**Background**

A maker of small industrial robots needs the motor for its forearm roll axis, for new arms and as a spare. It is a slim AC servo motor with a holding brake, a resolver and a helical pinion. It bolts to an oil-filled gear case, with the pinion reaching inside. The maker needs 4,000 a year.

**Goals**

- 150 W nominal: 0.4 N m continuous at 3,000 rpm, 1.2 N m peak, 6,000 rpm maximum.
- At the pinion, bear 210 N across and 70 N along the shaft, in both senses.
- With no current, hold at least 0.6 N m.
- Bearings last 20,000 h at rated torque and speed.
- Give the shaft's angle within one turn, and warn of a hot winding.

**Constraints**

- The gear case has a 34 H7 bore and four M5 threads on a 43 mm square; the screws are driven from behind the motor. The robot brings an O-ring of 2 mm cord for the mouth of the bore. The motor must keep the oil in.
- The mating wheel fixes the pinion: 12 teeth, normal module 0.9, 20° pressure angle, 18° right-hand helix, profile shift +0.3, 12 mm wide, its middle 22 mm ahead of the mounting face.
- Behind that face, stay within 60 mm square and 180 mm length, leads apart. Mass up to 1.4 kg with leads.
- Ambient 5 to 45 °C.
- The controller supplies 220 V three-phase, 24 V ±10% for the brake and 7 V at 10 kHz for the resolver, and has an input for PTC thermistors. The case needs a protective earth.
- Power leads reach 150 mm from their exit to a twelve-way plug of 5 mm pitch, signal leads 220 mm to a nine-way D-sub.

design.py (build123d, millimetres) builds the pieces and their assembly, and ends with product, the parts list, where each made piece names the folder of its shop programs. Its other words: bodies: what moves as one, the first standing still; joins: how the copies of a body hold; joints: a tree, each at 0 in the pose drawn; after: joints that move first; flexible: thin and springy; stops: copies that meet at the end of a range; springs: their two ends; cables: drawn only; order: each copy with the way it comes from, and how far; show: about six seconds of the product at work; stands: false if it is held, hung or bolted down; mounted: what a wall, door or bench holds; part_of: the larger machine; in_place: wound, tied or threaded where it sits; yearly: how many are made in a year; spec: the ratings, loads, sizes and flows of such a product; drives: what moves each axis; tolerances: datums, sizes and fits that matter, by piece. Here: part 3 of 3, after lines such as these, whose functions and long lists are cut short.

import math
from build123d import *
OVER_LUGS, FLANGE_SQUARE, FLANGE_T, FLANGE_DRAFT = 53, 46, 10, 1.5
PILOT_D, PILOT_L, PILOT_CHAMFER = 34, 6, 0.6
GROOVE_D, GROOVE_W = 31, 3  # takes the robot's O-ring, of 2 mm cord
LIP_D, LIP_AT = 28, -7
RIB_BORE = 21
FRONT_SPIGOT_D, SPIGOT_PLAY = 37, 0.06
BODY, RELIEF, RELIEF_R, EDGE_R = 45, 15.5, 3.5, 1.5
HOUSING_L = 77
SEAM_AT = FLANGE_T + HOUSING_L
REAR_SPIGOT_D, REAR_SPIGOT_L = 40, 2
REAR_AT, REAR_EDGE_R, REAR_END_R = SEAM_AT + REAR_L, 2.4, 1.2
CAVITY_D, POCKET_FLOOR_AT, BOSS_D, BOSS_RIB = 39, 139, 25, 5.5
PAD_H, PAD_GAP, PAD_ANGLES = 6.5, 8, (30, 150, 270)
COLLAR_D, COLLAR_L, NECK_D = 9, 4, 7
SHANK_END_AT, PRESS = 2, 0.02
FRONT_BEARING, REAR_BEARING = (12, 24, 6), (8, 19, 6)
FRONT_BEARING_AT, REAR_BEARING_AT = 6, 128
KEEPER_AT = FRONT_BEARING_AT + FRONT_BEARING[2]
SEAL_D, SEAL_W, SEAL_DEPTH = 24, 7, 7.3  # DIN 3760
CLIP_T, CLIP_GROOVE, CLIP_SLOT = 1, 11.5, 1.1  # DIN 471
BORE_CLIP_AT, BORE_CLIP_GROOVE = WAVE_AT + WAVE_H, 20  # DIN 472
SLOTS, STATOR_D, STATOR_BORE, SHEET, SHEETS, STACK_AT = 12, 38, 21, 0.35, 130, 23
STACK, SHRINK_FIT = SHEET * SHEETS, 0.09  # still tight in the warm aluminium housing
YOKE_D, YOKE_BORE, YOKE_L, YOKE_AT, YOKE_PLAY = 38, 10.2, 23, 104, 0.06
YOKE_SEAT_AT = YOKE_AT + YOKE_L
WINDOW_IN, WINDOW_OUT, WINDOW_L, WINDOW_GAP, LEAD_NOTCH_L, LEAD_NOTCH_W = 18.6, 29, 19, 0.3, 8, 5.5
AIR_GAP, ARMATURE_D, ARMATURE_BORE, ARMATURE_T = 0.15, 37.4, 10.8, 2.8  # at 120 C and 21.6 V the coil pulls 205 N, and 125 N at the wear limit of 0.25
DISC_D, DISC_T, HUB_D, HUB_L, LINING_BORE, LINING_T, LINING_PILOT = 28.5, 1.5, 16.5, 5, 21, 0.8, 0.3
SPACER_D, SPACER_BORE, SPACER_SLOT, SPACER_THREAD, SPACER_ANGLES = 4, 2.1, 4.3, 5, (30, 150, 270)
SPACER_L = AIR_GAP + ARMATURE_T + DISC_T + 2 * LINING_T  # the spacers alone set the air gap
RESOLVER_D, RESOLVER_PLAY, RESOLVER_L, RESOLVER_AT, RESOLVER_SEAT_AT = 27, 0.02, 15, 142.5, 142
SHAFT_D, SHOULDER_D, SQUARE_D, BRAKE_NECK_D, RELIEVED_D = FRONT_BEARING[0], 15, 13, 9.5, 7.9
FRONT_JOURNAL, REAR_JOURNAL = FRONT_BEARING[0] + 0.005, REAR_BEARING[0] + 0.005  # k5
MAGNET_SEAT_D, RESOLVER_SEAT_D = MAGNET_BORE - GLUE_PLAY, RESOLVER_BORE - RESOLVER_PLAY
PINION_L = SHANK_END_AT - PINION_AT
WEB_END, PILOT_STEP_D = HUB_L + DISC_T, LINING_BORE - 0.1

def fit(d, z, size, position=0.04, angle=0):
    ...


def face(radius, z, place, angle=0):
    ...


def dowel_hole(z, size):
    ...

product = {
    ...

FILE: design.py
    "tolerances": {
        "Front flange": {"general": "ISO 2768-mK", "datums": [[0, RELIEF + 5, 0], [PILOT_D / 2, 0, -GROOVE_W - 1]],
                         "features": [fit(PILOT_D, -GROOVE_W - 1, "h7"), fit(FRONT_BEARING[1], KEEPER_AT - 3, "H7"), fit(SEAL_D, LIP_AT + 3, "H8"), fit(FRONT_SPIGOT_D - SPIGOT_PLAY, FLANGE_T + 1, "js7"),
                                      face(RIB_BORE / 2 + 1, FRONT_BEARING_AT, 0.05), face(RELIEF + 5, FLANGE_T, 0.05), dowel_hole(FLANGE_T - 2, "H7")]},
        "Stator housing": {"general": "ISO 2768-mK", "datums": [[0, RELIEF + 5, 0], [FRONT_SPIGOT_D / 2, 0, 2]],
                           "features": [fit(FRONT_SPIGOT_D, 2, "H7"), fit(STATOR_D, STACK, "H7"), fit(REAR_SPIGOT_D - SPIGOT_PLAY, HOUSING_L + 1, "js7"), face(RELIEF + 6, HOUSING_L, 0.05)]},
        "Brake housing": {"general": "ISO 2768-mK", "datums": [[RELIEF + 6, 0, 0], [REAR_SPIGOT_D / 2, 0, 1]],
                          "features": [fit(REAR_SPIGOT_D, 1, "H7"), fit(YOKE_D, YOKE_SEAT_AT - 5 - SEAM_AT, "H8"), fit(REAR_BEARING[1], REAR_BEARING_AT + 3 - SEAM_AT, "H7"),
                                       fit(RESOLVER_D, REAR_AT + 3 - SEAM_AT, "H7", angle=PAD_ANGLES[0] - 15), face(BOSS_D / 2 - 1, YOKE_SEAT_AT - SEAM_AT, 0.1),
                                       face((REAR_BEARING[1] + BORE_CLIP_GROOVE) / 4, BORE_CLIP_AT + CLIP_T - SEAM_AT, 0.1), dowel_hole(2, "H7")]},
        "Shaft": {"general": "ISO 2768-mK", "datums": [[SHAFT_D / 2 + 1, 0, KEEPER_AT], [FRONT_JOURNAL / 2, 0, KEEPER_AT - 3]],
                  "features": [fit(FRONT_JOURNAL, KEEPER_AT - 3, "js5", 0.01), fit(REAR_JOURNAL, REAR_BEARING_AT + 3, "js5", 0.01), fit(SHAFT_D, -2, "h8", 0.02), fit(NECK_D, -2, "H6", 0.02),
                               fit(MAGNET_SEAT_D, STACK, "js7", 0.02), fit(RESOLVER_SEAT_D, RESOLVER_AT + 4, "js6", 0.02, 180), face(BRAKE_NECK_D / 2 - 0.5, REAR_BEARING_AT, 0.1)]},
        "Pinion": {"general": "ISO 2768-mK", "datums": [[0, 0, PINION_L], [(NECK_D + PRESS) / 2, 0, PINION_L - 5]], "features": [fit(NECK_D + PRESS, PINION_L - 5, "js5", 0.01)]},
        "Brake yoke": {"general": "ISO 2768-mK", "datums": [[WINDOW_IN / 2 + 2, 0, YOKE_L], [0, -(YOKE_D - YOKE_PLAY) / 2, YOKE_L / 2]],
                       "features": [fit(YOKE_D - YOKE_PLAY, YOKE_L / 2, "js8", angle=270), face(WINDOW_IN / 2 - 1, 0, 0.05)]},
        "Brake spacer": {"general": "ISO 2768-mK", "datums": [[SPACER_D / 2 - 0.5, 0, 0]], "features": [face(SPACER_D / 2 - 0.5, SPACER_L, 0.01)]},
        "Brake armature": {"general": "ISO 2768-mK", "datums": [[LINING_BORE / 2, 0, 0]], "features": [face(LINING_BORE / 2, ARMATURE_T, 0.01)]},
        "Brake disc": {"general": "ISO 2768-mK", "datums": [[DISC_D / 2 - 1, 0, HUB_L]], "features": [face(DISC_D / 2 - 1, WEB_END, 0.02)]},  # the same band holds over the ground linings
    },
}
